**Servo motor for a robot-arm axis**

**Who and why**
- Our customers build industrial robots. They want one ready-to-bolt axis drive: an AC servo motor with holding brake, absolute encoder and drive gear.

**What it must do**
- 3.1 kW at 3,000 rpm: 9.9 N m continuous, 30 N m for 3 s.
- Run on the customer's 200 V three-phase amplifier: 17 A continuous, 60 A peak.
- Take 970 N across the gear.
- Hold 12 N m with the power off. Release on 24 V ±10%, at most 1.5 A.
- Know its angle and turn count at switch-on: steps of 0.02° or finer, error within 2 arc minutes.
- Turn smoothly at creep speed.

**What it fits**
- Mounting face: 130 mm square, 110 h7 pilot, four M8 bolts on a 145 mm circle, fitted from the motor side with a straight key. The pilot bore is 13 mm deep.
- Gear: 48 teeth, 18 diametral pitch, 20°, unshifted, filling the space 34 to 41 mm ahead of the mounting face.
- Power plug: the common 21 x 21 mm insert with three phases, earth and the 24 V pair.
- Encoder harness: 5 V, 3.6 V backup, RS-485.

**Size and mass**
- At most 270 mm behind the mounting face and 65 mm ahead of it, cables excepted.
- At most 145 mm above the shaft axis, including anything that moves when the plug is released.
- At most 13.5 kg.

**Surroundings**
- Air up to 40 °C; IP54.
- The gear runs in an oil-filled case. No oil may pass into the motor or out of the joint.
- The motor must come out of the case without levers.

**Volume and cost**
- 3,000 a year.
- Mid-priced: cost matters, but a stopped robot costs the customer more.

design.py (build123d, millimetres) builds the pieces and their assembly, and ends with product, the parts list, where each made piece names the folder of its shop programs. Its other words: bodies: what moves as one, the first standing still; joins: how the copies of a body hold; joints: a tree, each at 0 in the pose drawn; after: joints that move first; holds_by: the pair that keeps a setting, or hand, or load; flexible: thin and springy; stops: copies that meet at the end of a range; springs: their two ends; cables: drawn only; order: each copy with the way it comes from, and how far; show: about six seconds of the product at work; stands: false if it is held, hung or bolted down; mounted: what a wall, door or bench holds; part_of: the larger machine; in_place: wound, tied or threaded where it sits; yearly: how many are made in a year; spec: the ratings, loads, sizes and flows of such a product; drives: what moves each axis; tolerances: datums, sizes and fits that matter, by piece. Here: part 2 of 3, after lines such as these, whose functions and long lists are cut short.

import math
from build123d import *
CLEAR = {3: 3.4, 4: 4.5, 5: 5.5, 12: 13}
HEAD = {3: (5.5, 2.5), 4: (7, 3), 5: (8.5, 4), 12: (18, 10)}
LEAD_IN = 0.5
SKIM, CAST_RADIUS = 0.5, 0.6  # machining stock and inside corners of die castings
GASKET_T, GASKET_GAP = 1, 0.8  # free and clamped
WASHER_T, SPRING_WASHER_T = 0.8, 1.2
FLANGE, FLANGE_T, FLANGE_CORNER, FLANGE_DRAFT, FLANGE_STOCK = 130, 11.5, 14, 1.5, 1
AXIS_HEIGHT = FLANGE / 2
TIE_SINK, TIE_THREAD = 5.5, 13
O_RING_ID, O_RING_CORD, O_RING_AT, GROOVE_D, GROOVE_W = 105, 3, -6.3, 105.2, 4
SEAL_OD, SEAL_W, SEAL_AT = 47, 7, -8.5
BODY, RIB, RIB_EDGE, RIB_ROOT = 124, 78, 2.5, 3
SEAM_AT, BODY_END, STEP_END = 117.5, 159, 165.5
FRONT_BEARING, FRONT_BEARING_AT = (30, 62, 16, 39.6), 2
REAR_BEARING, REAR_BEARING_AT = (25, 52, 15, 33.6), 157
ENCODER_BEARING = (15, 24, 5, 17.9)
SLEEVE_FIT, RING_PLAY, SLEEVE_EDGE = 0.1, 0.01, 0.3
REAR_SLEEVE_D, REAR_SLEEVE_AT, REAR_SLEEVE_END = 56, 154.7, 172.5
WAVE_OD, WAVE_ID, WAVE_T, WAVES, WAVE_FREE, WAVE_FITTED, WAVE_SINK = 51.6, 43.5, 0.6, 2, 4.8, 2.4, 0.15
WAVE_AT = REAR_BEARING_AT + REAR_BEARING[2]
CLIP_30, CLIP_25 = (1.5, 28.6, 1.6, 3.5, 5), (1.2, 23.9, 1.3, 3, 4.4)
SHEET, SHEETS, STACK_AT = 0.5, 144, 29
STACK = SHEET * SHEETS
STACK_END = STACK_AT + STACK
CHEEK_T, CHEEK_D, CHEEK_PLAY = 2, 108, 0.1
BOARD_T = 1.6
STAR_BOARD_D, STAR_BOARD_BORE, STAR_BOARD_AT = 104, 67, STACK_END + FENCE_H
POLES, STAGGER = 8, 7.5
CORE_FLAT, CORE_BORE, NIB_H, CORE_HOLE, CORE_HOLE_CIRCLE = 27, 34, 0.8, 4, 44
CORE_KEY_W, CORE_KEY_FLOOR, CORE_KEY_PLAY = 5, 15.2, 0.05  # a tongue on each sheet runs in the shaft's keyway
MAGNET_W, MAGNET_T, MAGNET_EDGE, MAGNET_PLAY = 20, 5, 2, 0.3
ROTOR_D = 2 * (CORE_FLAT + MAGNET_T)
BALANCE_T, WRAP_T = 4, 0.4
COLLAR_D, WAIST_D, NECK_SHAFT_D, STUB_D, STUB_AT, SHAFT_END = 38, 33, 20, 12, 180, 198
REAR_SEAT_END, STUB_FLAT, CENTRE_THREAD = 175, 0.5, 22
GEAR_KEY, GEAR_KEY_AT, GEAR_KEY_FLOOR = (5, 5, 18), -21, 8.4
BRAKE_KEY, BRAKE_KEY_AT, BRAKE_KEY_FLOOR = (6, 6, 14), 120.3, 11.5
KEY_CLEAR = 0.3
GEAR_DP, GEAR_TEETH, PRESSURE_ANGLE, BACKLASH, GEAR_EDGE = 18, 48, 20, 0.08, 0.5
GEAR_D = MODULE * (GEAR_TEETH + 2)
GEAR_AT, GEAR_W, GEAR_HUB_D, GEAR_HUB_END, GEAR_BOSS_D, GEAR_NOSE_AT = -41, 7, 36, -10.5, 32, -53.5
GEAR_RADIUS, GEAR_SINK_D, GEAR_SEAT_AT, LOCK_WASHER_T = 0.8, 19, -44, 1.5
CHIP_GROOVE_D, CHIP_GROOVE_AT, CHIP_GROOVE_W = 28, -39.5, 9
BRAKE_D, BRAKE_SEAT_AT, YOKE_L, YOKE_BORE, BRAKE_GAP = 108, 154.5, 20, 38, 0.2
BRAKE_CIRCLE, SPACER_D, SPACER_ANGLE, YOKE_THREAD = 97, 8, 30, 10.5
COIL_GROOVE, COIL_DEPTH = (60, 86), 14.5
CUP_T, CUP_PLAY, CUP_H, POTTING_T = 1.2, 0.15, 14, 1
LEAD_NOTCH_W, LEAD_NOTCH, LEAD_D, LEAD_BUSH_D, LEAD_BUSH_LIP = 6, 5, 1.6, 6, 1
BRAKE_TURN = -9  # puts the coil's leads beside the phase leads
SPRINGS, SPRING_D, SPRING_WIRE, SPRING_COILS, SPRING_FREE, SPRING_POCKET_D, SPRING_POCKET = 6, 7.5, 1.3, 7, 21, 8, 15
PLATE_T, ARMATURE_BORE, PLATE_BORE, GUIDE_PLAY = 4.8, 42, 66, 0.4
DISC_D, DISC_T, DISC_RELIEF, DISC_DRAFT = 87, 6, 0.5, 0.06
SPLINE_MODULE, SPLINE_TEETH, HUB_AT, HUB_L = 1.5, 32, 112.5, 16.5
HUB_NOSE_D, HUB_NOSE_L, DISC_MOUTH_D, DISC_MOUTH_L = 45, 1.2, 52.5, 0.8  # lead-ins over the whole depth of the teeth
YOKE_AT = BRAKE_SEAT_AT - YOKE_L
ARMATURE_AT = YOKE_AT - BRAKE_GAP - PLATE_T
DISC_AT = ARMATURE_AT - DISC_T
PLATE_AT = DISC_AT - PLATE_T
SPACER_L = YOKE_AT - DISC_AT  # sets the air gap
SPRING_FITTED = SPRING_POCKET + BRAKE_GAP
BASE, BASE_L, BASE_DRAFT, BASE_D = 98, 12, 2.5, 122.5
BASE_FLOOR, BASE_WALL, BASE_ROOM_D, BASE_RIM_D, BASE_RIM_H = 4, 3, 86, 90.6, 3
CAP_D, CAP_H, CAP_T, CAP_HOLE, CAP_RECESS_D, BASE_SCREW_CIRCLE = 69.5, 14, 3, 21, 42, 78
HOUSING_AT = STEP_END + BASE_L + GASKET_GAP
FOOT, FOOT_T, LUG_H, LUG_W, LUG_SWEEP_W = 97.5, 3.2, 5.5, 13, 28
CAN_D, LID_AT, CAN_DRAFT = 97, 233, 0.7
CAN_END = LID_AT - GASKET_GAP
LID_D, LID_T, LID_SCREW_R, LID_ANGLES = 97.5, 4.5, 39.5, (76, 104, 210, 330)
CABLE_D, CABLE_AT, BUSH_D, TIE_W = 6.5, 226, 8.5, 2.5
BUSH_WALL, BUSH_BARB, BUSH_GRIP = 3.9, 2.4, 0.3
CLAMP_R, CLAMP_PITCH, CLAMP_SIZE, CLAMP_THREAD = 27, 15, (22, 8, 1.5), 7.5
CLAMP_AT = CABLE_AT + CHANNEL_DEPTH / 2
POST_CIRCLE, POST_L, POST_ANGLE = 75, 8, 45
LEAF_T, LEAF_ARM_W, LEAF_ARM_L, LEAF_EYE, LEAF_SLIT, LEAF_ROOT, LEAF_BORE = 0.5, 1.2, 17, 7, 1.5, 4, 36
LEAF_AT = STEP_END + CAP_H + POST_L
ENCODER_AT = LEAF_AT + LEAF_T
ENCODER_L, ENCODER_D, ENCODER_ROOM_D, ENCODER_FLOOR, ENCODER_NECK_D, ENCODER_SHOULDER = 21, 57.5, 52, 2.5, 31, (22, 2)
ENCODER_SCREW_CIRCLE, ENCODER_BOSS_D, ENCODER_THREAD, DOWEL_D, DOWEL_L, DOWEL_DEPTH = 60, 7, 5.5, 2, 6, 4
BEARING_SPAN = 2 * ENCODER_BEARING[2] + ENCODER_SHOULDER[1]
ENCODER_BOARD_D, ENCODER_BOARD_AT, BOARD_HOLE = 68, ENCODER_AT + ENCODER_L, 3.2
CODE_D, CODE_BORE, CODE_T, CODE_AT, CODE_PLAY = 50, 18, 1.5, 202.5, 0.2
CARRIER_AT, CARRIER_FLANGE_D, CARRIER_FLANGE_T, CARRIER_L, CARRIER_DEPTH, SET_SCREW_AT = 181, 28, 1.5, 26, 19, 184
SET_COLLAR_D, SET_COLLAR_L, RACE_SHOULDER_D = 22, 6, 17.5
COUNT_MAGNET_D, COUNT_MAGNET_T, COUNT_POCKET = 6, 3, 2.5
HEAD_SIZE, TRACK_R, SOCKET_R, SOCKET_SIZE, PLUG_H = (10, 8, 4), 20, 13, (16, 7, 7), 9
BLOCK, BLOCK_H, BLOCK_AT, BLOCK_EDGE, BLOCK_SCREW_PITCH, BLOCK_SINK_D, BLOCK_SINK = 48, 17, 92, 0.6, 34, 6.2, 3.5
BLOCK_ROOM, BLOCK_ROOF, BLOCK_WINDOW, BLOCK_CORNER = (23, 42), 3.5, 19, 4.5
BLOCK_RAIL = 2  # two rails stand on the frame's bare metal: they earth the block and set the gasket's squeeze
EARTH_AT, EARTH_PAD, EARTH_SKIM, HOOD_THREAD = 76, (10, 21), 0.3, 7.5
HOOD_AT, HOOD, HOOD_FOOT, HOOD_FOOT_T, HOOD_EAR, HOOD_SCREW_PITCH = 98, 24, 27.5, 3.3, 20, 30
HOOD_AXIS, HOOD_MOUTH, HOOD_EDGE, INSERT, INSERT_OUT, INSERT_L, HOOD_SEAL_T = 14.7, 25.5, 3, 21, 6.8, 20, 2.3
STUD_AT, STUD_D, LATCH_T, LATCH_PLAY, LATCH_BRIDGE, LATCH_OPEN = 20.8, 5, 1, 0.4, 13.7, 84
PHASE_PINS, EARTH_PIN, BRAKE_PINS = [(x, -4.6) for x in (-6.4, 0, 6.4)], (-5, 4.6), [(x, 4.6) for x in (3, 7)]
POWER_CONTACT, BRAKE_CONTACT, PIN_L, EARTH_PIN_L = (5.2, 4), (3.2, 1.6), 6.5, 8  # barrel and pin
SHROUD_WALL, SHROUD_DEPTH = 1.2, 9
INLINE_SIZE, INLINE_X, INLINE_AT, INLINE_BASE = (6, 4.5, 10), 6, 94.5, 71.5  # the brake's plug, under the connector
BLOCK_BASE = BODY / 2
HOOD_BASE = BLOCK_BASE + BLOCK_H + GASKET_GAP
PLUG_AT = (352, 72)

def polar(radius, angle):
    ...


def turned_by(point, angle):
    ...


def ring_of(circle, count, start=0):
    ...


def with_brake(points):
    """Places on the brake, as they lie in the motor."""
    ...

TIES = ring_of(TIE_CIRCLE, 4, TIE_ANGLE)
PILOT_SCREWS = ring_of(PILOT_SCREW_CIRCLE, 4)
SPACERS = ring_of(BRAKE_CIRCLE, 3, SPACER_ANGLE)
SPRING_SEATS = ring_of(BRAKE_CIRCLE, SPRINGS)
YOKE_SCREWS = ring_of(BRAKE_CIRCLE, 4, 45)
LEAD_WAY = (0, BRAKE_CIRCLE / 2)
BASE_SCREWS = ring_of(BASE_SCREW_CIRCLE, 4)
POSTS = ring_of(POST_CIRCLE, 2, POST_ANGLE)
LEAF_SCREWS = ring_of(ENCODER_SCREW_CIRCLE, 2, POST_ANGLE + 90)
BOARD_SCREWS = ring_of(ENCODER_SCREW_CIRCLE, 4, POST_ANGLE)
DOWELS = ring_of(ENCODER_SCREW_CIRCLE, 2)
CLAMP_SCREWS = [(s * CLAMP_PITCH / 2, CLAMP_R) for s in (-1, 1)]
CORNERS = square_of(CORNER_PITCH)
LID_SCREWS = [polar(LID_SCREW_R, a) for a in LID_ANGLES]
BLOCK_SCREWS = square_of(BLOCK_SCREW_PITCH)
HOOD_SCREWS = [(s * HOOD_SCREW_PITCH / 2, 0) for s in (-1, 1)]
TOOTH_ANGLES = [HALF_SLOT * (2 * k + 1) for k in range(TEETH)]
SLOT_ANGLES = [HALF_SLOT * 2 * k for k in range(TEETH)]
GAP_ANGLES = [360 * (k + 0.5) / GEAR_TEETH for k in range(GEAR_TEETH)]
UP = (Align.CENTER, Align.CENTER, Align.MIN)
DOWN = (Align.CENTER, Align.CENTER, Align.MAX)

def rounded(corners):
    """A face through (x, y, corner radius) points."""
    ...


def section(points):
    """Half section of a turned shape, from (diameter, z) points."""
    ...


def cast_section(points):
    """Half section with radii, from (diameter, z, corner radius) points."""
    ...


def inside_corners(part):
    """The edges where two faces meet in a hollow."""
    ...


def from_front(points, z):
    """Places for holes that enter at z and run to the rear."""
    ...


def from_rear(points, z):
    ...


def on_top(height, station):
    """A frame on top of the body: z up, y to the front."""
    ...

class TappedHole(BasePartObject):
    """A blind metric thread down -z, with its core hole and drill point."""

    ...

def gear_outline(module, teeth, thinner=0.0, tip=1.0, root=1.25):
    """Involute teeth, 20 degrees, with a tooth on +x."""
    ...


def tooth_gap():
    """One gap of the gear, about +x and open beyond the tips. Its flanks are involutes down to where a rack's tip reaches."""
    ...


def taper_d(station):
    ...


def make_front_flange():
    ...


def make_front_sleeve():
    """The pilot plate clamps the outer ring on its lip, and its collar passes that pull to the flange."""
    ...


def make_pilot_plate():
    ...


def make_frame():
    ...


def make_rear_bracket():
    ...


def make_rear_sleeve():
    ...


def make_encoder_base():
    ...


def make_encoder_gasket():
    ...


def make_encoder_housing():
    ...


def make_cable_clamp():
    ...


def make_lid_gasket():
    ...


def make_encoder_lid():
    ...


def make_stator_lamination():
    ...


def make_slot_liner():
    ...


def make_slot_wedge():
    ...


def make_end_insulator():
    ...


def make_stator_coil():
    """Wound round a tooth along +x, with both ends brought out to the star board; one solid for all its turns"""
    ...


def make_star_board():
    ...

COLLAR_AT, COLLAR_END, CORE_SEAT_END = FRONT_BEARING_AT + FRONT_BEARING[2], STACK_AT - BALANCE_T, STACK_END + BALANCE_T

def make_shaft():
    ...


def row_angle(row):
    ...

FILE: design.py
def rotor_outline():
    """An octagon with a nib between each two magnets, as (x, y, corner radius). It lies half the stagger off the tongue, and the rear core is turned over."""
    v = MAGNET_W / 2 + MAGNET_PLAY
    pole = [(CORE_FLAT + NIB_H, -v), (CORE_FLAT, -v), (CORE_FLAT, v), (CORE_FLAT + NIB_H, v)]
    return [(*turned_by(p, row_angle(0) + 360 * k / POLES), 0.25) for k in range(POLES) for p in pole]


TONGUE_W, TONGUE_R = CORE_KEY_W - CORE_KEY_PLAY, CORE_KEY_FLOOR + 0.2


def make_rotor_lamination():
    outline = rounded(rotor_outline())
    with BuildPart() as lamination:
        with BuildSketch():
            add(outline)
            Circle(CORE_BORE / 2, mode=Mode.SUBTRACT)
            with Locations((0, TONGUE_R)):
                Rectangle(TONGUE_W, CORE_KEY_W, align=(Align.CENTER, Align.MIN))
            with PolarLocations(CORE_HOLE_CIRCLE / 2, POLES):
                Circle(CORE_HOLE / 2, mode=Mode.SUBTRACT)
        extrude(amount=SHEET)
    return lamination.part


def make_magnet():
    with BuildPart() as magnet:
        with BuildSketch():
            with BuildLine():
                Polyline((MAGNET_EDGE, MAGNET_W / 2), (0, MAGNET_W / 2), (0, -MAGNET_W / 2), (MAGNET_EDGE, -MAGNET_W / 2))
                ThreePointArc((MAGNET_EDGE, -MAGNET_W / 2), (MAGNET_T, 0), (MAGNET_EDGE, MAGNET_W / 2))
            make_face()
        extrude(amount=STACK / 2)
    return magnet.part


def chamfered_ring(bore, outside, length, edge=LEAD_IN):
    """A ring with a lead-in at both ends of its bore."""
    with BuildPart() as ring:
        revolve(section([(outside, 0), (outside, length), (bore + 2 * edge, length), (bore, length - edge), (bore, edge), (bore + 2 * edge, 0)]), Axis.Z)
    return ring.part


def make_balance_ring():
    return chamfered_ring(CORE_BORE, ROTOR_D, BALANCE_T)


def tube(bore, outside, length):
    with BuildPart() as part:
        with BuildSketch():
            Circle(outside / 2)
            Circle(bore / 2, mode=Mode.SUBTRACT)
        extrude(amount=length)
    return part.part


def make_magnet_wrap():
    return tube(ROTOR_D + 0.04, ROTOR_D + 2 * WRAP_T, STACK + 2 * BALANCE_T)


GEAR_OUTSIDE = [
    (GEAR_BOSS_D - 2, GEAR_NOSE_AT), (GEAR_BOSS_D, GEAR_NOSE_AT + 1), (GEAR_BOSS_D, GEAR_AT), (GEAR_D - 2 * GEAR_EDGE, GEAR_AT), (GEAR_D, GEAR_AT + GEAR_EDGE),
    (GEAR_D, GEAR_AT + GEAR_W - GEAR_EDGE), (GEAR_D - 2 * GEAR_EDGE, GEAR_AT + GEAR_W), (GEAR_HUB_D, GEAR_AT + GEAR_W), (GEAR_HUB_D, GEAR_HUB_END - LEAD_IN), (GEAR_HUB_D - 2 * LEAD_IN, GEAR_HUB_END)]
GEAR_INSIDE = [
    (taper_d(GEAR_HUB_END - LEAD_IN) + 2 * LEAD_IN, GEAR_HUB_END), (taper_d(GEAR_HUB_END - LEAD_IN), GEAR_HUB_END - LEAD_IN), (taper_d(CHIP_GROOVE_AT + CHIP_GROOVE_W), CHIP_GROOVE_AT + CHIP_GROOVE_W),
    (CHIP_GROOVE_D, CHIP_GROOVE_AT + CHIP_GROOVE_W), (CHIP_GROOVE_D, CHIP_GROOVE_AT), (CLEAR[12], CHIP_GROOVE_AT), (CLEAR[12], GEAR_SEAT_AT), (GEAR_SINK_D, GEAR_SEAT_AT), (GEAR_SINK_D, GEAR_NOSE_AT)]
GEAR_KEYWAY = GEAR_KEY_FLOOR + GEAR_KEY[1] + KEY_CLEAR


def make_gear():
    gap = tooth_gap()
    with BuildPart() as gear:
        revolve(section(GEAR_OUTSIDE + GEAR_INSIDE), Axis.Z)
        fillet([edge for edge in inside_corners(gear.part) if edge.radius > CHIP_GROOVE_D / 2 + 1], GEAR_RADIUS)
        with BuildSketch(Plane.XY.offset(GEAR_AT)):
            with PolarLocations(0, GEAR_TEETH, GAP_ANGLES[0]):
                add(gap)
        extrude(amount=GEAR_W, mode=Mode.SUBTRACT)
        with Locations((0, 0, CHIP_GROOVE_AT + 1)):
            Box(GEAR_KEY[0], GEAR_KEYWAY, -CHIP_GROOVE_AT, align=(Align.CENTER, Align.MIN, Align.MIN), mode=Mode.SUBTRACT)
    return gear.part


# ---- Brake

YOKE_SPIGOT, YOKE_SPIGOT_L = REAR_BEARING[1] - 0.03, 1.5  # centres the brake in the bearing's sleeve; the bearing floats 1 behind it
YOKE_BACK = [(BRAKE_D, YOKE_L - LEAD_IN), (BRAKE_D - 2 * LEAD_IN, YOKE_L), (YOKE_SPIGOT, YOKE_L), (YOKE_SPIGOT, YOKE_L + YOKE_SPIGOT_L - 0.3), (YOKE_SPIGOT - 0.6, YOKE_L + YOKE_SPIGOT_L)]
YOKE_SECTION = [
    (YOKE_BORE, 0), (COIL_GROOVE[0], 0), (COIL_GROOVE[0], COIL_DEPTH), (COIL_GROOVE[1], COIL_DEPTH), (COIL_GROOVE[1], 0),
    (BRAKE_D, 0), *YOKE_BACK, (YOKE_BORE, YOKE_L + YOKE_SPIGOT_L)]


def make_brake_yoke():
    with BuildPart() as yoke:
        revolve(section(YOKE_SECTION), Axis.Z)
        with Locations(*SPRING_SEATS):
            Cylinder(SPRING_POCKET_D / 2, SPRING_POCKET, align=UP, mode=Mode.SUBTRACT)
        with Locations(*from_front(SPACERS, 0), *from_rear(YOKE_SCREWS, YOKE_L)):
            TappedHole(4, YOKE_THREAD)
        with Locations(LEAD_WAY):
            Box(LEAD_NOTCH_W, BRAKE_D - COIL_GROOVE[1] + 4, LEAD_NOTCH, align=UP, mode=Mode.SUBTRACT)
    return yoke.part


CUP_IN, CUP_OUT = COIL_GROOVE[0] + 2 * CUP_PLAY, COIL_GROOVE[1] - 2 * CUP_PLAY
CUP_DRAFT = 2 * CUP_H * math.tan(math.radians(0.6))


def make_coil_cup():
    """An insulating trough; its rim lies on z = 0."""
    wall = 2 * CUP_T
    trough = [(CUP_IN, 0), (CUP_IN + CUP_DRAFT, CUP_H), (CUP_OUT - CUP_DRAFT, CUP_H), (CUP_OUT, 0), (CUP_OUT - wall, 0),
              (CUP_OUT - wall - CUP_DRAFT, CUP_H - CUP_T), (CUP_IN + wall + CUP_DRAFT, CUP_H - CUP_T), (CUP_IN + wall, 0)]
    with BuildPart() as cup:
        revolve(section(trough), Axis.Z)
        fillet(inside_corners(cup.part), CUP_T / 3)
        with BuildSketch():
            with Locations((0, CUP_OUT / 2)):
                Rectangle(LEAD_NOTCH_W, 5)
        extrude(amount=LEAD_NOTCH - COIL_DEPTH + CUP_H, taper=3, mode=Mode.SUBTRACT)
    return cup.part


BRAKE_COIL_L = CUP_H - CUP_T - POTTING_T


def make_brake_coil():
    clear = 2 * (CUP_T + CUP_PLAY) + CUP_DRAFT
    with BuildPart() as coil:
        add(tube(CUP_IN + clear, CUP_OUT - clear, BRAKE_COIL_L))
        fillet(coil.edges().filter_by(GeomType.CIRCLE), 0.6)
    return coil.part


def make_coil_potting():
    return tube(CUP_IN + 2 * CUP_T + 0.04, CUP_OUT - 2 * CUP_T - 0.04, POTTING_T)


def make_brake_spring():
    return tube(SPRING_D - 2 * SPRING_WIRE, SPRING_D, SPRING_FITTED)


def make_brake_armature():
    with BuildPart() as armature:
        with BuildSketch():
            Circle(BRAKE_D / 2)
            Circle(ARMATURE_BORE / 2, mode=Mode.SUBTRACT)
            with PolarLocations(BRAKE_CIRCLE / 2 + SPACER_D, 3, SPACER_ANGLE):  # slides on the spacers, which take the torque
                SlotCenterToCenter(2 * SPACER_D, SPACER_D + GUIDE_PLAY, mode=Mode.SUBTRACT)
            with PolarLocations(BRAKE_CIRCLE / 2 + SPACER_D, 1, 90):  # way for the coil's leads
                SlotCenterToCenter(2 * SPACER_D, LEAD_NOTCH_W, mode=Mode.SUBTRACT)
        extrude(amount=PLATE_T)
    return armature.part


def make_brake_plate():
    with BuildPart() as plate:
        with BuildSketch():
            Circle(BRAKE_D / 2)
            Circle(PLATE_BORE / 2, mode=Mode.SUBTRACT)
            with Locations(*SPACERS):
                Circle(CLEAR[4] / 2, mode=Mode.SUBTRACT)
            with Locations(LEAD_WAY):
                Circle(LEAD_BUSH_D / 2, mode=Mode.SUBTRACT)
        extrude(amount=PLATE_T)
    return plate.part


def make_lead_bush():
    """Holds the coil's leads in the fixed plate, clear of the disc and of the frame's lip."""
    bore, lip = 2 * LEAD_D + 0.2, LEAD_BUSH_D + 1.5
    outline = [(bore, -LEAD_BUSH_LIP), (lip, -LEAD_BUSH_LIP), (lip, 0), (LEAD_BUSH_D, 0), (LEAD_BUSH_D, PLATE_T), (lip, PLATE_T), (LEAD_BUSH_D - 0.5, PLATE_T + LEAD_BUSH_LIP), (bore, PLATE_T + LEAD_BUSH_LIP)]
    with BuildPart() as bush:
        revolve(section(outline), Axis.Z)
    return bush.part


def make_brake_socket():
    """The keyed in-line pair between coil and connector; the leads enter at both ends."""
    wide, thick, length = INLINE_SIZE
    with BuildPart() as socket:
        Box(*INLINE_SIZE, align=UP)
        Box(wide - 1.2, thick - 1.2, length / 2, align=UP, mode=Mode.SUBTRACT)
        with Locations((0, thick / 2)):  # keyway
            Box(1.6, 2, length / 2, align=UP, mode=Mode.SUBTRACT)
    return socket.part


def make_brake_plug():
    wide, thick, length = INLINE_SIZE
    with BuildPart() as plug:
        Box(wide, thick, length / 2, align=DOWN)
        Box(wide - 1.2, thick - 1.2, length / 2, align=UP)
        with Locations((0, thick / 2)):
            Box(1.4, 1, length / 2, align=(Align.CENTER, Align.MAX, Align.MIN))
    return plug.part


SPACER_BORE = 4.2


def make_brake_spacer():
    return tube(SPACER_BORE, SPACER_D, SPACER_L)


def disc_pressing(stock):
    """The disc with so much stock on both faces. Its middle is relieved, so that only the outer ring rubs."""

    def spline(draft):
        return gear_outline(SPLINE_MODULE, SPLINE_TEETH, thinner=-0.12 - 2 * draft, tip=1.2 + draft, root=0.8 - draft)

    with BuildPart() as disc:
        face = [(PLATE_BORE - 4 * DISC_RELIEF, DISC_RELIEF), (PLATE_BORE + 4 * stock, -stock)]
        mouth = [(HUB_NOSE_D, DISC_RELIEF + DISC_MOUTH_L), (DISC_MOUTH_D, DISC_RELIEF)]
        revolve(section([*mouth, *face, (DISC_D, -stock), (DISC_D - 4 * DISC_DRAFT, DISC_T + stock), *[(d, DISC_T - z) for d, z in face[::-1]], (HUB_NOSE_D, DISC_T - DISC_RELIEF)]), Axis.Z)
        loft([spline(2 * DISC_DRAFT), Pos(0, 0, DISC_T) * spline(0)], ruled=True, mode=Mode.SUBTRACT)
    return disc.part


def make_friction_disc():
    return disc_pressing(0)


HUB_D, HUB_BORE = SPLINE_MODULE * (SPLINE_TEETH + 2), FRONT_BEARING[0]
HUB_KEYWAY = BRAKE_KEY_FLOOR + BRAKE_KEY[1] + KEY_CLEAR


def make_brake_hub():
    blank = [(HUB_BORE + 2 * LEAD_IN, 0), (HUB_D, 0), (HUB_D, HUB_L - HUB_NOSE_L), (HUB_NOSE_D, HUB_L), (HUB_BORE, HUB_L), (HUB_BORE, LEAD_IN)]
    with BuildPart() as hub:
        revolve(section(blank), Axis.Z)
        extrude(gear_outline(SPLINE_MODULE, SPLINE_TEETH, thinner=BACKLASH, tip=1.1), amount=HUB_L, mode=Mode.INTERSECT)
        Box(BRAKE_KEY[0], HUB_KEYWAY, HUB_L, align=(Align.CENTER, Align.MIN, Align.MIN), mode=Mode.SUBTRACT)
    return hub.part


# ---- Encoder

def leaf_outline():
    """A stiff middle with four thin arms, as (x, y, corner radius): those along y end on the posts, those along x on the encoder."""
    a, b, w, e = POST_CIRCLE / 2, ENCODER_SCREW_CIRCLE / 2, LEAF_ARM_W / 2, LEAF_EYE / 2

    def arm(r):
        inner, root = r - e - LEAF_SLIT, LEAF_ARM_L + LEAF_ROOT
        return [(inner, LEAF_ARM_L, 1), (r - w, LEAF_ARM_L, 1), (r - w, e, 1), (r - e, e, 1.5), (r - e, -e, 1.5), (r + e, -e, 1.5), (r + e, e, 1.5), (r + w, e, 1), (r + w, root, 3)]

    half = [*arm(a), (a - e - LEAF_SLIT, b - e - LEAF_SLIT, 3), *[(-y, x, r) for x, y, r in arm(b)], (e + LEAF_SLIT - a, LEAF_ARM_L, 3)]
    return half + [(-x, -y, r) for x, y, r in half]


LEAF_HOLES = ring_of(POST_CIRCLE, 2) + ring_of(ENCODER_SCREW_CIRCLE, 2, 90)


def make_encoder_leaf():
    """Stiff against turning; it gives to the shaft's run-out and to its growth with heat."""
    outline = rounded(leaf_outline())
    with BuildPart() as leaf:
        with BuildSketch():
            add(outline)
            Circle(LEAF_BORE / 2, mode=Mode.SUBTRACT)
            with Locations(*LEAF_HOLES):
                Circle(BOARD_HOLE / 2, mode=Mode.SUBTRACT)
        extrude(amount=LEAF_T)
    return leaf.part


ENCODER_SEAT = ENCODER_BEARING[1] + RING_PLAY
ENCODER_BORE = [(ENCODER_SEAT + 2 * SLEEVE_EDGE, 0), (ENCODER_SEAT, SLEEVE_EDGE), (ENCODER_SEAT, ENCODER_BEARING[2]), (ENCODER_SHOULDER[0], ENCODER_BEARING[2])]
ENCODER_BORE += [(d, BEARING_SPAN - z) for d, z in ENCODER_BORE[::-1]]


def encoder_casting():
    top, floor, core = ENCODER_L + SKIM, BEARING_SPAN - ENCODER_FLOOR, ENCODER_SHOULDER[0] - 3 * SKIM
    with BuildPart() as casting:
        cup = [(core, -SKIM, 0), (ENCODER_NECK_D - 0.6, -SKIM, 0), (ENCODER_NECK_D, floor, CAST_RADIUS), (ENCODER_D - 0.6, floor, 1), (ENCODER_D, top, 0),
               (ENCODER_ROOM_D + 0.6, top, 0), (ENCODER_ROOM_D - 0.4, BEARING_SPAN, CAST_RADIUS), (core + 1.2, BEARING_SPAN, 0)]
        revolve(cast_section(cup), Axis.Z)
        for places, depth in ((LEAF_SCREWS, top + SKIM), (ring_of(ENCODER_SCREW_CIRCLE, 2, POST_ANGLE) + DOWELS, top - floor - 1)):
            with BuildSketch(Plane.XY.offset(top)):
                with Locations(*places):
                    Circle(ENCODER_BOSS_D / 2)
            extrude(amount=-depth, taper=1)
    return casting.part


def make_encoder_body():
    """Carries the bearings and the board, which shuts the disc in."""
    with BuildPart() as body:
        add(encoder_casting())
        split(bisect_by=Plane.XY, keep=Keep.TOP)
        split(bisect_by=Plane.XY.offset(ENCODER_L), keep=Keep.BOTTOM)
        revolve(section([(0, 0), *ENCODER_BORE, (0, BEARING_SPAN)]), Axis.Z, mode=Mode.SUBTRACT)
        with Locations(*from_front(LEAF_SCREWS, 0), *from_rear(BOARD_SCREWS, ENCODER_L)):
            TappedHole(3, ENCODER_THREAD)
        with Locations(*from_rear(DOWELS, ENCODER_L)):
            Cylinder(DOWEL_D / 2, DOWEL_DEPTH + 1, align=DOWN, mode=Mode.SUBTRACT)
    return body.part


CODE_SEAT, SPINDLE_D, SPINDLE_END = CODE_AT - CARRIER_AT, ENCODER_BEARING[0] - RING_PLAY, ENCODER_AT + BEARING_SPAN - CARRIER_AT

CARRIER_FRONT = [(SPINDLE_D - 2 * SLEEVE_EDGE, 0), (SPINDLE_D, SLEEVE_EDGE), (SPINDLE_D, SPINDLE_END), (RACE_SHOULDER_D, SPINDLE_END),
                 (RACE_SHOULDER_D, CODE_SEAT - CARRIER_FLANGE_T), (CARRIER_FLANGE_D, CODE_SEAT - CARRIER_FLANGE_T)]
CARRIER_REAR = [(CARRIER_FLANGE_D, CODE_SEAT), (CODE_BORE - CODE_PLAY, CODE_SEAT), (CODE_BORE - CODE_PLAY, CARRIER_L - LEAD_IN), (CODE_BORE - CODE_PLAY - 2 * LEAD_IN, CARRIER_L)]


def make_encoder_hub():
    """The encoder's hollow spindle; the collar's set screw reaches the shaft through its wall."""
    inside = [(COUNT_MAGNET_D + 0.1, CARRIER_L), (COUNT_MAGNET_D + 0.1, CARRIER_L - COUNT_POCKET), (0, CARRIER_L - COUNT_POCKET), (0, CARRIER_DEPTH), (STUB_D, CARRIER_DEPTH), (STUB_D, LEAD_IN), (STUB_D + 2 * LEAD_IN, 0)]
    with BuildPart() as hub:
        revolve(section(CARRIER_FRONT + CARRIER_REAR + inside), Axis.Z)
        with Locations(on_top(0, SET_SCREW_AT - CARRIER_AT)):
            Cylinder(CLEAR[3] / 2, SPINDLE_D, align=UP, mode=Mode.SUBTRACT)
    return hub.part


SET_COLLAR_BORE, SET_COLLAR_END = ENCODER_BEARING[0] + 0.03, ENCODER_AT - CARRIER_AT
SET_COLLAR_OUTSIDE = [(SET_COLLAR_D, 0), (SET_COLLAR_D, SET_COLLAR_L), (RACE_SHOULDER_D, SET_COLLAR_L), (RACE_SHOULDER_D, SET_COLLAR_END)]
SET_COLLAR_INSIDE = [(SET_COLLAR_BORE + 2 * SLEEVE_EDGE, SET_COLLAR_END), (SET_COLLAR_BORE, SET_COLLAR_END - SLEEVE_EDGE), (SET_COLLAR_BORE, 0)]


def make_encoder_collar():
    with BuildPart() as collar:
        revolve(section(SET_COLLAR_OUTSIDE + SET_COLLAR_INSIDE), Axis.Z)
        with Locations(on_top(0, SET_SCREW_AT - CARRIER_AT)):
            Cylinder(3 / 2, SET_COLLAR_D, align=UP, mode=Mode.SUBTRACT)
    return collar.part


def make_code_disc():
    return tube(CODE_BORE, CODE_D, CODE_T)


def make_counter_magnet():
    with BuildPart() as magnet:
        Cylinder(COUNT_MAGNET_D / 2, COUNT_MAGNET_T, align=UP)
        chamfer(magnet.edges().filter_by(GeomType.CIRCLE), 0.2)
    return magnet.part


BOARD_DOWEL_HOLE = DOWEL_D + 0.1


def make_encoder_board():
    with BuildPart() as board:
        with BuildSketch():
            Circle(ENCODER_BOARD_D / 2)
            with Locations(*BOARD_SCREWS):
                Circle(BOARD_HOLE / 2, mode=Mode.SUBTRACT)
            with Locations(*DOWELS):
                Circle(BOARD_DOWEL_HOLE / 2, mode=Mode.SUBTRACT)
        extrude(amount=BOARD_T)
    return board.part


def make_optical_head():
    with BuildPart() as head:
        Box(*HEAD_SIZE, align=DOWN)
        with Locations((-2.2, 0, -HEAD_SIZE[2]), (2.2, 0, -HEAD_SIZE[2])):  # emitter and receiver windows
            Cylinder(1.5, 0.6, align=UP, mode=Mode.SUBTRACT)
    return head.part


def make_board_socket():
    with BuildPart() as socket:
        Box(*SOCKET_SIZE, align=UP)
        with Locations((0, 0, 1.5)):
            Box(SOCKET_SIZE[0] - 1, SOCKET_SIZE[1] - 1, SOCKET_SIZE[2], align=UP, mode=Mode.SUBTRACT)
            with Locations((0, -SOCKET_SIZE[1] / 2)):  # keyway
                Box(5, 2, SOCKET_SIZE[2], align=UP, mode=Mode.SUBTRACT)
    return socket.part


def make_board_plug():
    with BuildPart() as plug:
        with Locations((0, 0, 1.5)):
            Box(SOCKET_SIZE[0] - 1, SOCKET_SIZE[1] - 1, PLUG_H - 1.5, align=UP)
            with Locations((0, -SOCKET_SIZE[1] / 2 + 0.5)):
                Box(4.8, 1, PLUG_H - 1.5, align=UP)
        with Locations((0, 0, SOCKET_SIZE[2])):
            Box(SOCKET_SIZE[0], SOCKET_SIZE[1], PLUG_H - SOCKET_SIZE[2], align=UP)
    return plug.part


def make_cable_bush():
    """Guards the cable in the housing's wall; the wall's outside lies on z = 0."""
    wall, end, bore = BUSH_WALL, -BUSH_WALL - BUSH_BARB, CABLE_D - BUSH_GRIP
    outline = [(bore, 2.5), (BUSH_D, 2.5), (BUSH_D + 2, 1.2), (BUSH_D + 2, 0), (BUSH_D, 0), (BUSH_D, -wall - 0.4), (BUSH_D + 1.2, -wall - 0.4), (BUSH_D - 0.6, end), (bore, end)]
    with BuildPart() as bush:
        revolve(section(outline), Axis.Z)
    return bush.part


def make_cable_marker():
    with BuildPart() as marker:
        with BuildSketch():
            Ellipse(5.5, 4.2)
            Circle(CABLE_D / 2, mode=Mode.SUBTRACT)
        extrude(amount=4)
    return marker.part


def make_cable_tie():
    with BuildPart() as tie:
        with BuildSketch():
            Circle(CABLE_D / 2 + 0.6)
            with Locations((0, CABLE_D / 2 + 1.6)):
                RectangleRounded(3.6, 3, 0.5)
            Circle(CABLE_D / 2, mode=Mode.SUBTRACT)
        extrude(amount=TIE_W / 2, both=True)
    return tie.part


def make_cable_plug():
    with BuildPart() as plug:
        Box(22, 14, 9, align=(Align.MIN, Align.CENTER, Align.MIN))
        fillet(plug.edges().filter_by(Axis.X), 1)
        with Locations((13, 0, 9)):  # latch and key
            Box(12, 4, 1.6, align=UP)
        with Locations(Plane.YZ.offset(22) * Pos(0, 4.5)):
            with GridLocations(4, 4, 3, 2):
                Box(2.4, 2.4, 8, align=DOWN, mode=Mode.SUBTRACT)
    return plug.part


# ---- Power connector: z up, y to the front


def make_connector_block():
    with BuildPart() as block:
        with BuildSketch():
            RectangleRounded(BLOCK, BLOCK, 1)
        extrude(amount=BLOCK_H)
        chamfer(block.edges().group_by(Axis.Z)[-1], BLOCK_EDGE)
        Box(BLOCK - 2 * BLOCK_RAIL, BLOCK, GASKET_GAP, align=UP, mode=Mode.SUBTRACT)
        with BuildSketch():
            RectangleRounded(*BLOCK_ROOM, BLOCK_CORNER)
        extrude(amount=BLOCK_H - BLOCK_ROOF, mode=Mode.SUBTRACT)
        with BuildSketch():
            with Locations((0, BLOCK_AT - HOOD_AT)):
                RectangleRounded(BLOCK_WINDOW, BLOCK_WINDOW, BLOCK_CORNER)
        extrude(amount=BLOCK_H, mode=Mode.SUBTRACT)
        with Locations(*from_rear(BLOCK_SCREWS, BLOCK_H)):
            CounterBoreHole(CLEAR[3] / 2, BLOCK_SINK_D / 2, BLOCK_SINK)
        with Locations(*[(x, BLOCK_AT - HOOD_AT, BLOCK_H) for x, _ in HOOD_SCREWS]):
            TappedHole(3, HOOD_THREAD)
    return block.part


BLOCK_GASKET_W = BLOCK - 2 * BLOCK_RAIL - 1.5


def make_block_gasket():
    with BuildPart() as gasket:
        with BuildSketch():
            RectangleRounded(BLOCK_GASKET_W, BLOCK, 1)
            RectangleRounded(*BLOCK_ROOM, BLOCK_CORNER, mode=Mode.SUBTRACT)
            with Locations(*BLOCK_SCREWS):
                Circle(CLEAR[3] / 2, mode=Mode.SUBTRACT)
        extrude(amount=GASKET_T)
    return gasket.part


def hood_foot():
    side, ear = HOOD_FOOT / 2, HOOD_EAR + 0.8
    corners = [(HOOD / 2 + 1, -side, 1.5), (ear, 0, 5), (HOOD / 2 + 1, side, 1.5)]
    outline = rounded(corners + [(-x, -y, r) for x, y, r in corners])
    with BuildSketch() as foot:
        add(outline)
        RectangleRounded(BLOCK_WINDOW + 1, BLOCK_WINDOW + 1, 2, mode=Mode.SUBTRACT)
        with Locations(*HOOD_SCREWS):
            Circle(CLEAR[3] / 2, mode=Mode.SUBTRACT)
    return foot.sketch


def mouth_plane(out):
    """A plane across the connector's mouth, so far behind its screws."""
    return Plane((0, -out, HOOD_AXIS), x_dir=(1, 0, 0), z_dir=(0, -1, 0))


def make_connector_gasket():
    with BuildPart() as gasket:
        extrude(hood_foot(), amount=GASKET_T)
    return gasket.part


FIXING_AT = 16


def make_connector_housing():
    top, side = HOOD_AXIS + HOOD / 2, HOOD_FOOT / 2
    with BuildPart() as housing:
        with BuildSketch(Plane.YZ):
            Polygon((side, 0), (side, top), (-HOOD_MOUTH, top), (-HOOD_MOUTH, top - HOOD), (-side, top - HOOD), (-side, 0), align=None)
        extrude(amount=HOOD / 2, both=True)
        edges = housing.edges().filter_by(lambda e: e.center().Y > 0.1 - HOOD_MOUTH and (e.center().Z > top - 0.1 or (e.center().Y > side - 0.1 and e.center().Z > 1)))
        fillet(edges, HOOD_EDGE)
        extrude(hood_foot(), amount=HOOD_FOOT_T)
        with BuildSketch():
            RectangleRounded(BLOCK_WINDOW + 1, BLOCK_WINDOW + 1, 2)
        extrude(amount=HOOD_AXIS + INSERT / 2 - 0.5, mode=Mode.SUBTRACT)
        with BuildSketch(mouth_plane(0)):
            RectangleRounded(INSERT, INSERT, 2)
        extrude(amount=HOOD_MOUTH, mode=Mode.SUBTRACT)
        for s in (-1, 1):  # the latch's studs
            with Locations(Plane((s * HOOD / 2, -STUD_AT, HOOD_AXIS), z_dir=(s, 0, 0))):
                Cylinder(STUD_D / 2, LATCH_T + 2 * LATCH_PLAY, align=UP)
                with Locations((0, 0, LATCH_T + 2 * LATCH_PLAY)):
                    Cone(STUD_D / 2 + 0.8, STUD_D / 2 + 0.3, 1.2, align=UP)
        with Locations((0, -FIXING_AT, top)):
            CounterSinkHole(3 / 2, 2.6, depth=3, counter_sink_angle=90)
    return housing.part


def make_insert_screw():
    with BuildPart() as screw:
        revolve(section([(0, 0.3), (4.6, 0.3), (5.2, 0), (3, -1.1), (3, -4), (0, -4)]), Axis.Z)
        with Locations((0, 0, 0.3)):
            Box(0.7, 6, 0.8, align=DOWN, mode=Mode.SUBTRACT)
    return screw.part


def make_connector_insert():
    face = mouth_plane(HOOD_MOUTH + INSERT_OUT)
    with BuildPart() as insert:
        with BuildSketch(face):
            RectangleRounded(INSERT, INSERT, 2)
        extrude(amount=-INSERT_L)
        with BuildSketch(face):  # a shroud round the pins, with a key in it
            RectangleRounded(INSERT - 2 * SHROUD_WALL, INSERT - 2 * SHROUD_WALL, 1)
            with Locations((0, INSERT / 2 - SHROUD_WALL)):
                Rectangle(2, 2.4, mode=Mode.SUBTRACT)
        extrude(amount=-SHROUD_DEPTH, mode=Mode.SUBTRACT)
        with BuildSketch(face):
            with Locations(*PHASE_PINS, EARTH_PIN):
                Circle(POWER_CONTACT[0] / 2)
            with Locations(*BRAKE_PINS):
                Circle(BRAKE_CONTACT[0] / 2)
        extrude(amount=-INSERT_L, mode=Mode.SUBTRACT)
        with Locations((0, -FIXING_AT, HOOD_AXIS + HOOD / 2)):
            Cylinder(3 / 2, 4.2, align=DOWN, mode=Mode.SUBTRACT)
    return insert.part


def crimp_pin(barrel, pin, length):
    """The wire enters at z = 0. The motor has the pins, so that the live cable ends in sockets."""
    floor = INSERT_L - SHROUD_DEPTH
    with BuildPart() as contact:
        revolve(section([(0, 0), (barrel, 0), (barrel, floor), (pin, floor), (pin, floor + length - pin / 4), (pin / 2, floor + length), (0, floor + length)]), Axis.Z)
    return contact.part


def make_contact():
    return crimp_pin(*POWER_CONTACT, PIN_L)


def make_earth_contact():
    """Longer than the others: it makes first and breaks last."""
    return crimp_pin(*POWER_CONTACT, EARTH_PIN_L)


def make_brake_contact():
    return crimp_pin(*BRAKE_CONTACT, PIN_L)


def make_connector_seal():
    with BuildPart() as seal:
        with BuildSketch(mouth_plane(HOOD_MOUTH)):
            RectangleRounded(HOOD, HOOD, HOOD_EDGE)
            RectangleRounded(INSERT, INSERT, 2, mode=Mode.SUBTRACT)
        extrude(amount=HOOD_SEAL_T)
    return seal.part


def make_latch():
    """Drawn shut, about its pivot on x; in the side view u runs to the rear and v up."""
    side, wide = Plane((0, 0, 0), x_dir=(0, -1, 0), z_dir=(-1, 0, 0)), HOOD + 2 * LATCH_PLAY
    top = LATCH_BRIDGE + LATCH_T / 2
    with BuildPart() as latch:
        with BuildSketch(side):
            with BuildLine():
                ThreePointArc((2, -4), (-3.9, -2.2), (-2.6, 3.7))
                ThreePointArc((-2.6, 3.7), (4.5, 8.6), (12.5, 10.3))
                Polyline((12.5, 10.3), (12.5, top), (21, top), (21, 6))
                ThreePointArc((21, 6), (20.2, -0.8), (17.8, -6.8))
                ThreePointArc((17.8, -6.8), (15.9, -7.2), (14.8, -5.5))
                Line((14.8, -5.5), (14.8, 1))
                ThreePointArc((14.8, 1), (14, 2.4), (12.4, 2.8))
                ThreePointArc((12.4, 2.8), (7, 0.6), (2, -4))
            make_face()
            Circle(STUD_D / 2 + 0.1, mode=Mode.SUBTRACT)
            with BuildLine(mode=Mode.PRIVATE) as slit:
                ThreePointArc((3.8, 3), (8.3, 5.3), (13.2, 6))
            SlotArc(slit.edges()[0], 1.7, mode=Mode.SUBTRACT)
        extrude(amount=wide, both=True)
        with BuildSketch(Plane.XZ):
            with Locations((0, top - HOOD)):
                RectangleRounded(wide + 2 * LATCH_T, 2 * HOOD, 2 + LATCH_T)
                RectangleRounded(wide, 2 * (HOOD - LATCH_T), 2, mode=Mode.SUBTRACT)
        extrude(amount=HOOD, both=True, mode=Mode.INTERSECT)
        with BuildSketch(Plane((0, -20.6, top - LATCH_T), x_dir=(1, 0, 0), z_dir=(0, *polar(1, 35)))) as tab:  # finger tab
            Rectangle(15, 10, align=(Align.CENTER, Align.MAX))
            fillet(tab.vertices().group_by(Axis.Y)[0], 4)
        extrude(amount=LATCH_T)
    return latch.part


LUG_T, LUG_TUBE, LUG_REACH = 1.6, 4.2, 14


def make_earth_lug():
    """Tube lug for 2.5 mm2; the wire leaves along +x."""
    with BuildPart() as lug:
        with BuildSketch():
            Circle(4)
            Rectangle(4.1, 8, align=(Align.MIN, Align.CENTER))
            Circle(4.3 / 2, mode=Mode.SUBTRACT)
        extrude(amount=LUG_T)
        with BuildSketch(Plane.YZ.offset(4) * Pos(0, LUG_T / 2)):
            RectangleRounded(8, LUG_T, 0.3)
        with BuildSketch(Plane.YZ.offset(LUG_REACH / 2) * Pos(0, LUG_TUBE / 2)):
            RectangleRounded(LUG_TUBE, LUG_TUBE, LUG_TUBE / 2 - 0.02)
        loft()
        with BuildSketch(Plane.YZ.offset(LUG_REACH / 2) * Pos(0, LUG_TUBE / 2)):
            Circle(LUG_TUBE / 2)
            Circle(1.3, mode=Mode.SUBTRACT)
        extrude(amount=LUG_REACH / 2)
    return lug.part


# ---- Standard parts


def cap_screw(size, length, knurls=0):
    """ISO 4762; the head bears on z = 0."""
    (head, socket), tip = HEAD[size], min(0.12 * size, 0.6)
    outline = [(0, -length), (size - 2 * tip, -length), (size, tip - length), (size, 0), (head, 0), (head, 0.9 * size), (head - 0.18 * size, size), (0, size)]
    with BuildPart() as screw:
        revolve(section(outline), Axis.Z)
        with BuildSketch(Plane.XY.offset(size)):
            RegularPolygon(socket / 2, 6, major_radius=False)
        extrude(amount=-0.55 * size, mode=Mode.SUBTRACT)
        if knurls:
            with BuildSketch(Plane.XY.offset(size)):
                with PolarLocations(head / 2, knurls):
                    Rectangle(0.6, 0.6, rotation=45)
            extrude(amount=-0.6 * size, mode=Mode.SUBTRACT)
    return screw.part


def make_centre_screw():
    return cap_screw(12, 25, knurls=24)


def make_flange_screw():
    return cap_screw(5, 16)


def make_bracket_screw():
    return cap_screw(5, 45)


def make_pilot_screw():
    return cap_screw(4, 16)


def make_brake_screw():
    return cap_screw(4, 25)


def make_yoke_screw():
    return cap_screw(4, 12)


def make_housing_screw():
    return cap_screw(4, 16)


def make_lid_screw():
    return cap_screw(4, 12)


def make_earth_screw():
    return cap_screw(4, 8)


def make_base_screw():
    return cap_screw(3, 10)


def make_board_screw():
    return cap_screw(3, 6)


def make_leaf_screw():
    return cap_screw(3, 5)


def make_clamp_screw():
    return cap_screw(3, 8)


def make_block_screw():
    return cap_screw(3, 20)


def make_connector_screw():
    return cap_screw(3, 10)


def make_set_screw():
    with BuildPart() as screw:
        revolve(section([(0, 0), (3, 0), (3, -4.64), (2.3, -5), (0, -5)]), Axis.Z)
        with BuildSketch():
            RegularPolygon(0.75, 6, major_radius=False)
        extrude(amount=-1.95, mode=Mode.SUBTRACT)
    return screw.part


def make_dowel():
    with BuildPart() as dowel:
        Cylinder(DOWEL_D / 2, DOWEL_L, align=UP)
        chamfer(dowel.edges().filter_by(GeomType.CIRCLE), 0.2)
    return dowel.part


def make_washer():
    return tube(4.3, 9, WASHER_T)


def make_spring_washer():
    """Pressed flat."""
    with BuildPart() as washer:
        add(tube(4.1, 7, SPRING_WASHER_T))
        Box(4, 0.4, SPRING_WASHER_T, align=(Align.MIN, Align.CENTER, Align.MIN), mode=Mode.SUBTRACT)
    return washer.part


def make_lock_washer():
    return tube(13, 18, LOCK_WASHER_T)


def make_encoder_post():
    with BuildPart() as post:
        with BuildSketch():
            RegularPolygon(5.5 / 2, 6, major_radius=False, rotation=30)
        extrude(amount=POST_L)
        Cylinder(3 / 2, 6, align=DOWN)
        with Locations((0, 0, POST_L)):
            Cylinder(3 / 2, 6, align=DOWN, mode=Mode.SUBTRACT)
    return post.part


def inner_ring(bore, outside, width, land):
    return chamfered_ring(bore, land, width, min(0.6, 0.06 * width))


def outer_ring(bore, outside, width, land):
    """The outer ring with its balls and both seals"""
    rim = outside - 0.27 * (outside - bore)
    outline = [(land + 0.1, 0.3), (rim, 0.3), (rim, 0), (outside - 1, 0), (outside, 0.5), (outside, width - 0.5), (outside - 1, width), (rim, width), (rim, width - 0.3), (land + 0.1, width - 0.3)]
    with BuildPart() as ring:
        revolve(section(outline), Axis.Z)
    return ring.part


def make_front_bearing_inner():
    return inner_ring(*FRONT_BEARING)


def make_front_bearing_outer():
    return outer_ring(*FRONT_BEARING)


def make_rear_bearing_inner():
    return inner_ring(*REAR_BEARING)


def make_rear_bearing_outer():
    return outer_ring(*REAR_BEARING)


def make_encoder_bearing_inner():
    return inner_ring(*ENCODER_BEARING)


def make_encoder_bearing_outer():
    return outer_ring(*ENCODER_BEARING)


def make_wave_washer():
    """As fitted, a little into both its seats; its free height is WAVE_FREE."""

    def wave(radius):
        rise = (WAVE_FITTED - WAVE_T) / 2 + WAVE_SINK
        return Edge.make_spline([(*polar(radius, a), rise + polar(rise, 3 * a)[0]) for a in range(0, 360, 10)], periodic=True)

    with BuildPart() as washer:
        extrude(Face.make_surface_from_curves(wave(WAVE_ID / 2), wave(WAVE_OD / 2)), amount=WAVE_T, dir=(0, 0, 1))
    return washer.part


def circlip(thickness, groove, _, back, lug):
    inner, gap, wide = groove / 2, 4.2, 4
    across = (gap + wide) / 2
    with BuildPart() as ring:
        with BuildSketch() as flat:
            with Locations((0, 0.2 * back)):
                Circle(inner + 0.8 * back)
            with Locations((-across, -0.6 * inner), (across, -0.6 * inner)):
                Rectangle(wide, inner + lug, align=(Align.CENTER, Align.MAX))
            Circle(inner + lug, mode=Mode.INTERSECT)
            Circle(inner, mode=Mode.SUBTRACT)
            Rectangle(gap, inner + 2 * lug, align=(Align.CENTER, Align.MAX), mode=Mode.SUBTRACT)
            fillet(flat.vertices(), 0.15 * back)
            with Locations(*[(s * across, -math.sqrt((inner + lug - 2) ** 2 - across**2)) for s in (-1, 1)]):
                Circle(1, mode=Mode.SUBTRACT)
        extrude(amount=thickness)
    return ring.part


def make_circlip_30():
    return circlip(*CLIP_30)


def make_circlip_25():
    return circlip(*CLIP_25)


def key(width, height, length):
    with BuildPart() as part:
        with BuildSketch():
            SlotOverall(length, width)
        extrude(amount=height)
        chamfer(part.edges().filter_by(Axis.Z, reverse=True), 0.3)
    return part.part


def make_gear_key():
    return key(*GEAR_KEY)


def make_brake_key():
    return key(*BRAKE_KEY)


def make_shaft_seal():
    """The air side lies on z = 0."""
    d, room, w = FRONT_BEARING[0], SEAL_OD - FRONT_BEARING[0], SEAL_W
    case = [(0.93, 0), (1, 0.1), (1, 0.9), (0.93, 1), (0.76, 1), (0.72, 0.95), (0.72, 0.28)]
    lip = [(0.3, 0.28), (0.25, 0.42), (0.3, 0.56), (0.3, 0.76), (0.36, 0.8), (0.36, 0.88), (0.3, 0.95), (0.23, 0.95), (0, 0.72), (0.205, 0.28), (0.22, 0)]
    with BuildPart() as seal:
        revolve(section([(d + a * room, b * w) for a, b in case] + [(d + 2 * a * w, b * w) for a, b in lip]), Axis.Z)
        with Locations((0, 0, 0.66 * w)):
            Torus(d / 2 + 0.34 * w, 0.07 * w)  # garter spring
    return seal.part


def make_o_ring():
    with BuildPart() as ring:
        Torus((O_RING_ID + O_RING_CORD) / 2, O_RING_CORD / 2)
    return ring.part


# ---- Assembly

MOTOR = Pos(0, 0, AXIS_HEIGHT) * Rot(0, 90, 0) * Rot(0, 0, 90)


def at(station, spot=(0, 0), angle=0):
    return MOTOR * Pos(*spot, station) * Rot(0, 0, angle)


def reversed_at(station, spot=(0, 0)):
    return at(station, spot) * Rot(0, 180, 0)


def above(height, station, spot=(0, 0)):
    return MOTOR * on_top(height, station) * Pos(*spot)


HOOD_PLACE = above(HOOD_BASE, HOOD_AT)
PIN_PLACE = HOOD_PLACE * mouth_plane(HOOD_MOUTH + INSERT_OUT - INSERT_L).location
INLINE_PLACE = above(INLINE_BASE + INLINE_SIZE[2] / 2, INLINE_AT, (INLINE_X, 0))
EARTH_BASE = BODY / 2 - EARTH_SKIM
ENCODER_BEARINGS = (ENCODER_AT, ENCODER_AT + BEARING_SPAN - ENCODER_BEARING[2])
SQUEEZE = (GASKET_T - GASKET_GAP) / 2
CAN_TOP = CAN_D / 2 - (CABLE_AT - HOUSING_AT) * math.tan(math.radians(CAN_DRAFT))
CUP_AT = YOKE_AT + COIL_DEPTH - CUP_H
BOARD_BACK = ENCODER_BOARD_AT + BOARD_T
TIE_PLACE = ((CABLE_AT + 2.5, 2, 127), (0.25, 0.3, 0.9))

if __name__ == "__main__":
    stator_sheet, rotor_sheet, liner, coil, magnet = make_stator_lamination(), make_rotor_lamination(), make_slot_liner(), make_stator_coil(), make_magnet()
    insulator, balance_ring, clip, washer, contact = make_end_insulator(), make_balance_ring(), make_circlip_30(), make_washer(), make_contact()
    spring_washer, wedge, wave = make_spring_washer(), make_slot_wedge(), make_wave_washer()
    assembly = Compound(children=[
        at(0) * make_front_flange(),  # Front flange-1
        at(0) * make_front_sleeve(),  # Front sleeve-1
        at(0) * make_pilot_plate(),  # Pilot plate-1
        at(O_RING_AT) * make_o_ring(),  # O-ring-1
        reversed_at(SEAL_AT + SEAL_W) * make_shaft_seal(),  # Shaft seal-1
        *[at(FLANGE_T, p) * make_pilot_screw() for p in PILOT_SCREWS],  # Pilot screw
        *[reversed_at(TIE_SINK, p) * make_flange_screw() for p in TIES],  # Flange screw
        at(FRONT_BEARING_AT) * make_front_bearing_outer(),  # Front bearing outer-1
        at(FRONT_BEARING_AT) * make_front_bearing_inner(),  # Front bearing inner-1
        at(FLANGE_T) * make_frame(),  # Frame-1
        *[at(STACK_AT + k * SHEET) * stator_sheet for k in range(SHEETS)],  # Stator lamination
        *[at(STACK_AT - CHEEK_T, angle=a) * liner for a in SLOT_ANGLES],  # Slot liner
        *[place * insulator for place in (reversed_at(STACK_AT), at(STACK_END))],  # End insulator
        *[at(STACK_AT + STACK / 2, angle=a) * coil for a in TOOTH_ANGLES],  # Stator coil
        *[at(STACK_AT - CHEEK_T, angle=a) * wedge for a in SLOT_ANGLES],  # Slot wedge
        at(STAR_BOARD_AT) * make_star_board(),  # Star board-1
        at(0) * make_shaft(),  # Shaft-1
        *[(at(STACK_AT + k * SHEET) if k < SHEETS // 2 else reversed_at(STACK_AT + (k + 1) * SHEET)) * rotor_sheet for k in range(SHEETS)],  # Rotor lamination
        *[at(STACK_AT + row * STACK / 2, angle=row_angle(row) + 360 * k / POLES) * Pos(CORE_FLAT, 0) * magnet for row in (0, 1) for k in range(POLES)],  # Magnet
        *[at(z) * balance_ring for z in (COLLAR_END, STACK_END)],  # Balance ring
        at(COLLAR_END) * make_magnet_wrap(),  # Magnet wrap-1
        *[at(z) * clip for z in (FRONT_BEARING_AT - CLIP_30[0], HUB_AT + HUB_L)],  # Circlip 30
        above(GEAR_KEY_FLOOR, GEAR_KEY_AT) * Rot(0, 0, 90) * make_gear_key(),  # Gear key-1
        at(0) * make_gear(),  # Gear-1
        reversed_at(GEAR_SEAT_AT) * make_lock_washer(),  # Lock washer-1
        reversed_at(GEAR_SEAT_AT - LOCK_WASHER_T) * make_centre_screw(),  # Centre screw-1
        above(BRAKE_KEY_FLOOR, BRAKE_KEY_AT) * Rot(0, 0, 90) * make_brake_key(),  # Brake key-1
        at(HUB_AT) * make_brake_hub(),  # Brake hub-1
        at(YOKE_AT, angle=BRAKE_TURN) * make_brake_yoke(),  # Brake yoke-1
        at(CUP_AT, angle=BRAKE_TURN) * make_coil_cup(),  # Coil cup-1
        at(CUP_AT + POTTING_T) * make_brake_coil(),  # Brake coil-1
        at(CUP_AT) * make_coil_potting(),  # Coil potting-1
        *[at(YOKE_AT - BRAKE_GAP, p) * make_brake_spring() for p in with_brake(SPRING_SEATS)],  # Brake spring
        at(ARMATURE_AT, angle=BRAKE_TURN) * make_brake_armature(),  # Brake armature-1
        at(DISC_AT) * make_friction_disc(),  # Friction disc-1
        *[at(DISC_AT, p) * make_brake_spacer() for p in with_brake(SPACERS)],  # Brake spacer
        at(PLATE_AT, angle=BRAKE_TURN) * make_brake_plate(),  # Brake plate-1
        *[reversed_at(PLATE_AT, p) * make_brake_screw() for p in with_brake(SPACERS)],  # Brake screw
        at(PLATE_AT, turned_by(LEAD_WAY, BRAKE_TURN)) * make_lead_bush(),  # Lead bush-1
        INLINE_PLACE * make_brake_plug(),  # Brake plug-1
        INLINE_PLACE * make_brake_socket(),  # Brake socket-1
        at(SEAM_AT) * make_rear_bracket(),  # Rear bracket-1
        at(REAR_SLEEVE_AT) * make_rear_sleeve(),  # Rear sleeve-1
        *[at(BODY_END, p) * make_yoke_screw() for p in with_brake(YOKE_SCREWS)],  # Yoke screw
        *[at(BODY_END - TIE_SINK, p) * make_bracket_screw() for p in TIES],  # Bracket screw
        at(REAR_BEARING_AT) * make_rear_bearing_outer(),  # Rear bearing outer-1
        at(REAR_BEARING_AT) * make_rear_bearing_inner(),  # Rear bearing inner-1
        *[at(WAVE_AT - WAVE_SINK + k * WAVE_T) * wave for k in range(WAVES)],  # Wave washer
        at(REAR_BEARING_AT + REAR_BEARING[2]) * make_circlip_25(),  # Circlip 25-1
        at(STEP_END) * make_encoder_base(),  # Encoder base-1
        *[at(STEP_END + BASE_FLOOR, p) * make_base_screw() for p in BASE_SCREWS],  # Base screw
        at(ENCODER_AT) * make_encoder_body(),  # Encoder body-1
        *[at(z) * make_encoder_bearing_outer() for z in ENCODER_BEARINGS],  # Encoder bearing outer
        *[at(z) * make_encoder_bearing_inner() for z in ENCODER_BEARINGS],  # Encoder bearing inner
        at(CARRIER_AT) * make_encoder_hub(),  # Encoder hub-1
        at(CARRIER_AT) * make_encoder_collar(),  # Encoder collar-1
        above(STUB_D / 2 - STUB_FLAT + 5, SET_SCREW_AT) * make_set_screw(),  # Set screw-1
        at(CODE_AT) * make_code_disc(),  # Code disc-1
        at(CARRIER_AT + CARRIER_L - COUNT_POCKET) * make_counter_magnet(),  # Counter magnet-1
        *[at(STEP_END + CAP_H, p) * make_encoder_post() for p in POSTS],  # Encoder post
        at(LEAF_AT, angle=POST_ANGLE) * make_encoder_leaf(),  # Encoder leaf-1
        *[place * make_leaf_screw() for place in (*(reversed_at(LEAF_AT, p) for p in LEAF_SCREWS), *(at(ENCODER_AT, p) for p in POSTS))],  # Leaf screw
        *[at(ENCODER_BOARD_AT - DOWEL_DEPTH, p) * make_dowel() for p in DOWELS],  # Dowel
        at(ENCODER_BOARD_AT) * make_encoder_board(),  # Encoder board-1
        at(ENCODER_BOARD_AT, (0, -TRACK_R)) * make_optical_head(),  # Optical head-1
        at(BOARD_BACK, (0, SOCKET_R)) * make_board_socket(),  # Board socket-1
        at(BOARD_BACK, (0, SOCKET_R)) * make_board_plug(),  # Board plug-1
        *[at(BOARD_BACK, p) * make_board_screw() for p in BOARD_SCREWS],  # Board screw
        at(STEP_END + BASE_L - SQUEEZE) * make_encoder_gasket(),  # Encoder gasket-1
        at(HOUSING_AT) * make_encoder_housing(),  # Encoder housing-1

        *[at(HOUSING_AT + LUG_H, p) * washer for p in CORNERS],  # Washer
        *[at(HOUSING_AT + LUG_H + WASHER_T, p) * make_housing_screw() for p in CORNERS],  # Housing screw
        at(CLAMP_AT, (0, CLAMP_R)) * make_cable_clamp(),  # Cable clamp-1
        *[at(CLAMP_AT + CLAMP_SIZE[2], p) * make_clamp_screw() for p in CLAMP_SCREWS],  # Clamp screw
        at(CAN_END - SQUEEZE) * make_lid_gasket(),  # Lid gasket-1
        at(LID_AT) * make_encoder_lid(),  # Encoder lid-1
        *[place * spring_washer for place in (*(at(LID_AT + LID_T, p) for p in LID_SCREWS), above(EARTH_BASE + LUG_T, EARTH_AT))],  # Spring washer
        *[at(LID_AT + LID_T + SPRING_WASHER_T, p) * make_lid_screw() for p in LID_SCREWS],  # Lid screw
        above(CAN_TOP, CABLE_AT) * make_cable_bush(),  # Cable bush-1
        above(CAN_TOP + 3.5, CABLE_AT) * Rot(0, 0, 90) * make_cable_marker(),  # Cable marker-1
        Plane(TIE_PLACE[0], x_dir=(0, 3, -1), z_dir=TIE_PLACE[1]).location * make_cable_tie(),  # Cable tie-1
        Pos(*PLUG_AT, 0) * make_cable_plug(),  # Cable plug-1
        above(EARTH_BASE, EARTH_AT) * Rot(0, 0, -90) * make_earth_lug(),  # Earth lug-1
        above(EARTH_BASE + LUG_T + SPRING_WASHER_T, EARTH_AT) * make_earth_screw(),  # Earth screw-1
        above(BODY / 2 - SQUEEZE, BLOCK_AT) * make_block_gasket(),  # Block gasket-1
        above(BLOCK_BASE, BLOCK_AT) * make_connector_block(),  # Connector block-1
        *[above(BLOCK_BASE + BLOCK_H - BLOCK_SINK, BLOCK_AT, p) * make_block_screw() for p in BLOCK_SCREWS],  # Block screw
        above(BLOCK_BASE + BLOCK_H - SQUEEZE, HOOD_AT) * make_connector_gasket(),  # Connector gasket-1
        HOOD_PLACE * make_connector_housing(),  # Connector housing-1
        HOOD_PLACE * make_connector_insert(),  # Connector insert-1
        HOOD_PLACE * make_connector_seal(),  # Connector seal-1
        HOOD_PLACE * Pos(0, -FIXING_AT, HOOD_AXIS + HOOD / 2) * make_insert_screw(),  # Insert screw-1
        *[PIN_PLACE * Pos(*p) * contact for p in PHASE_PINS],  # Contact
        PIN_PLACE * Pos(*EARTH_PIN) * make_earth_contact(),  # Earth contact-1
        *[PIN_PLACE * Pos(*p) * make_brake_contact() for p in BRAKE_PINS],  # Brake contact
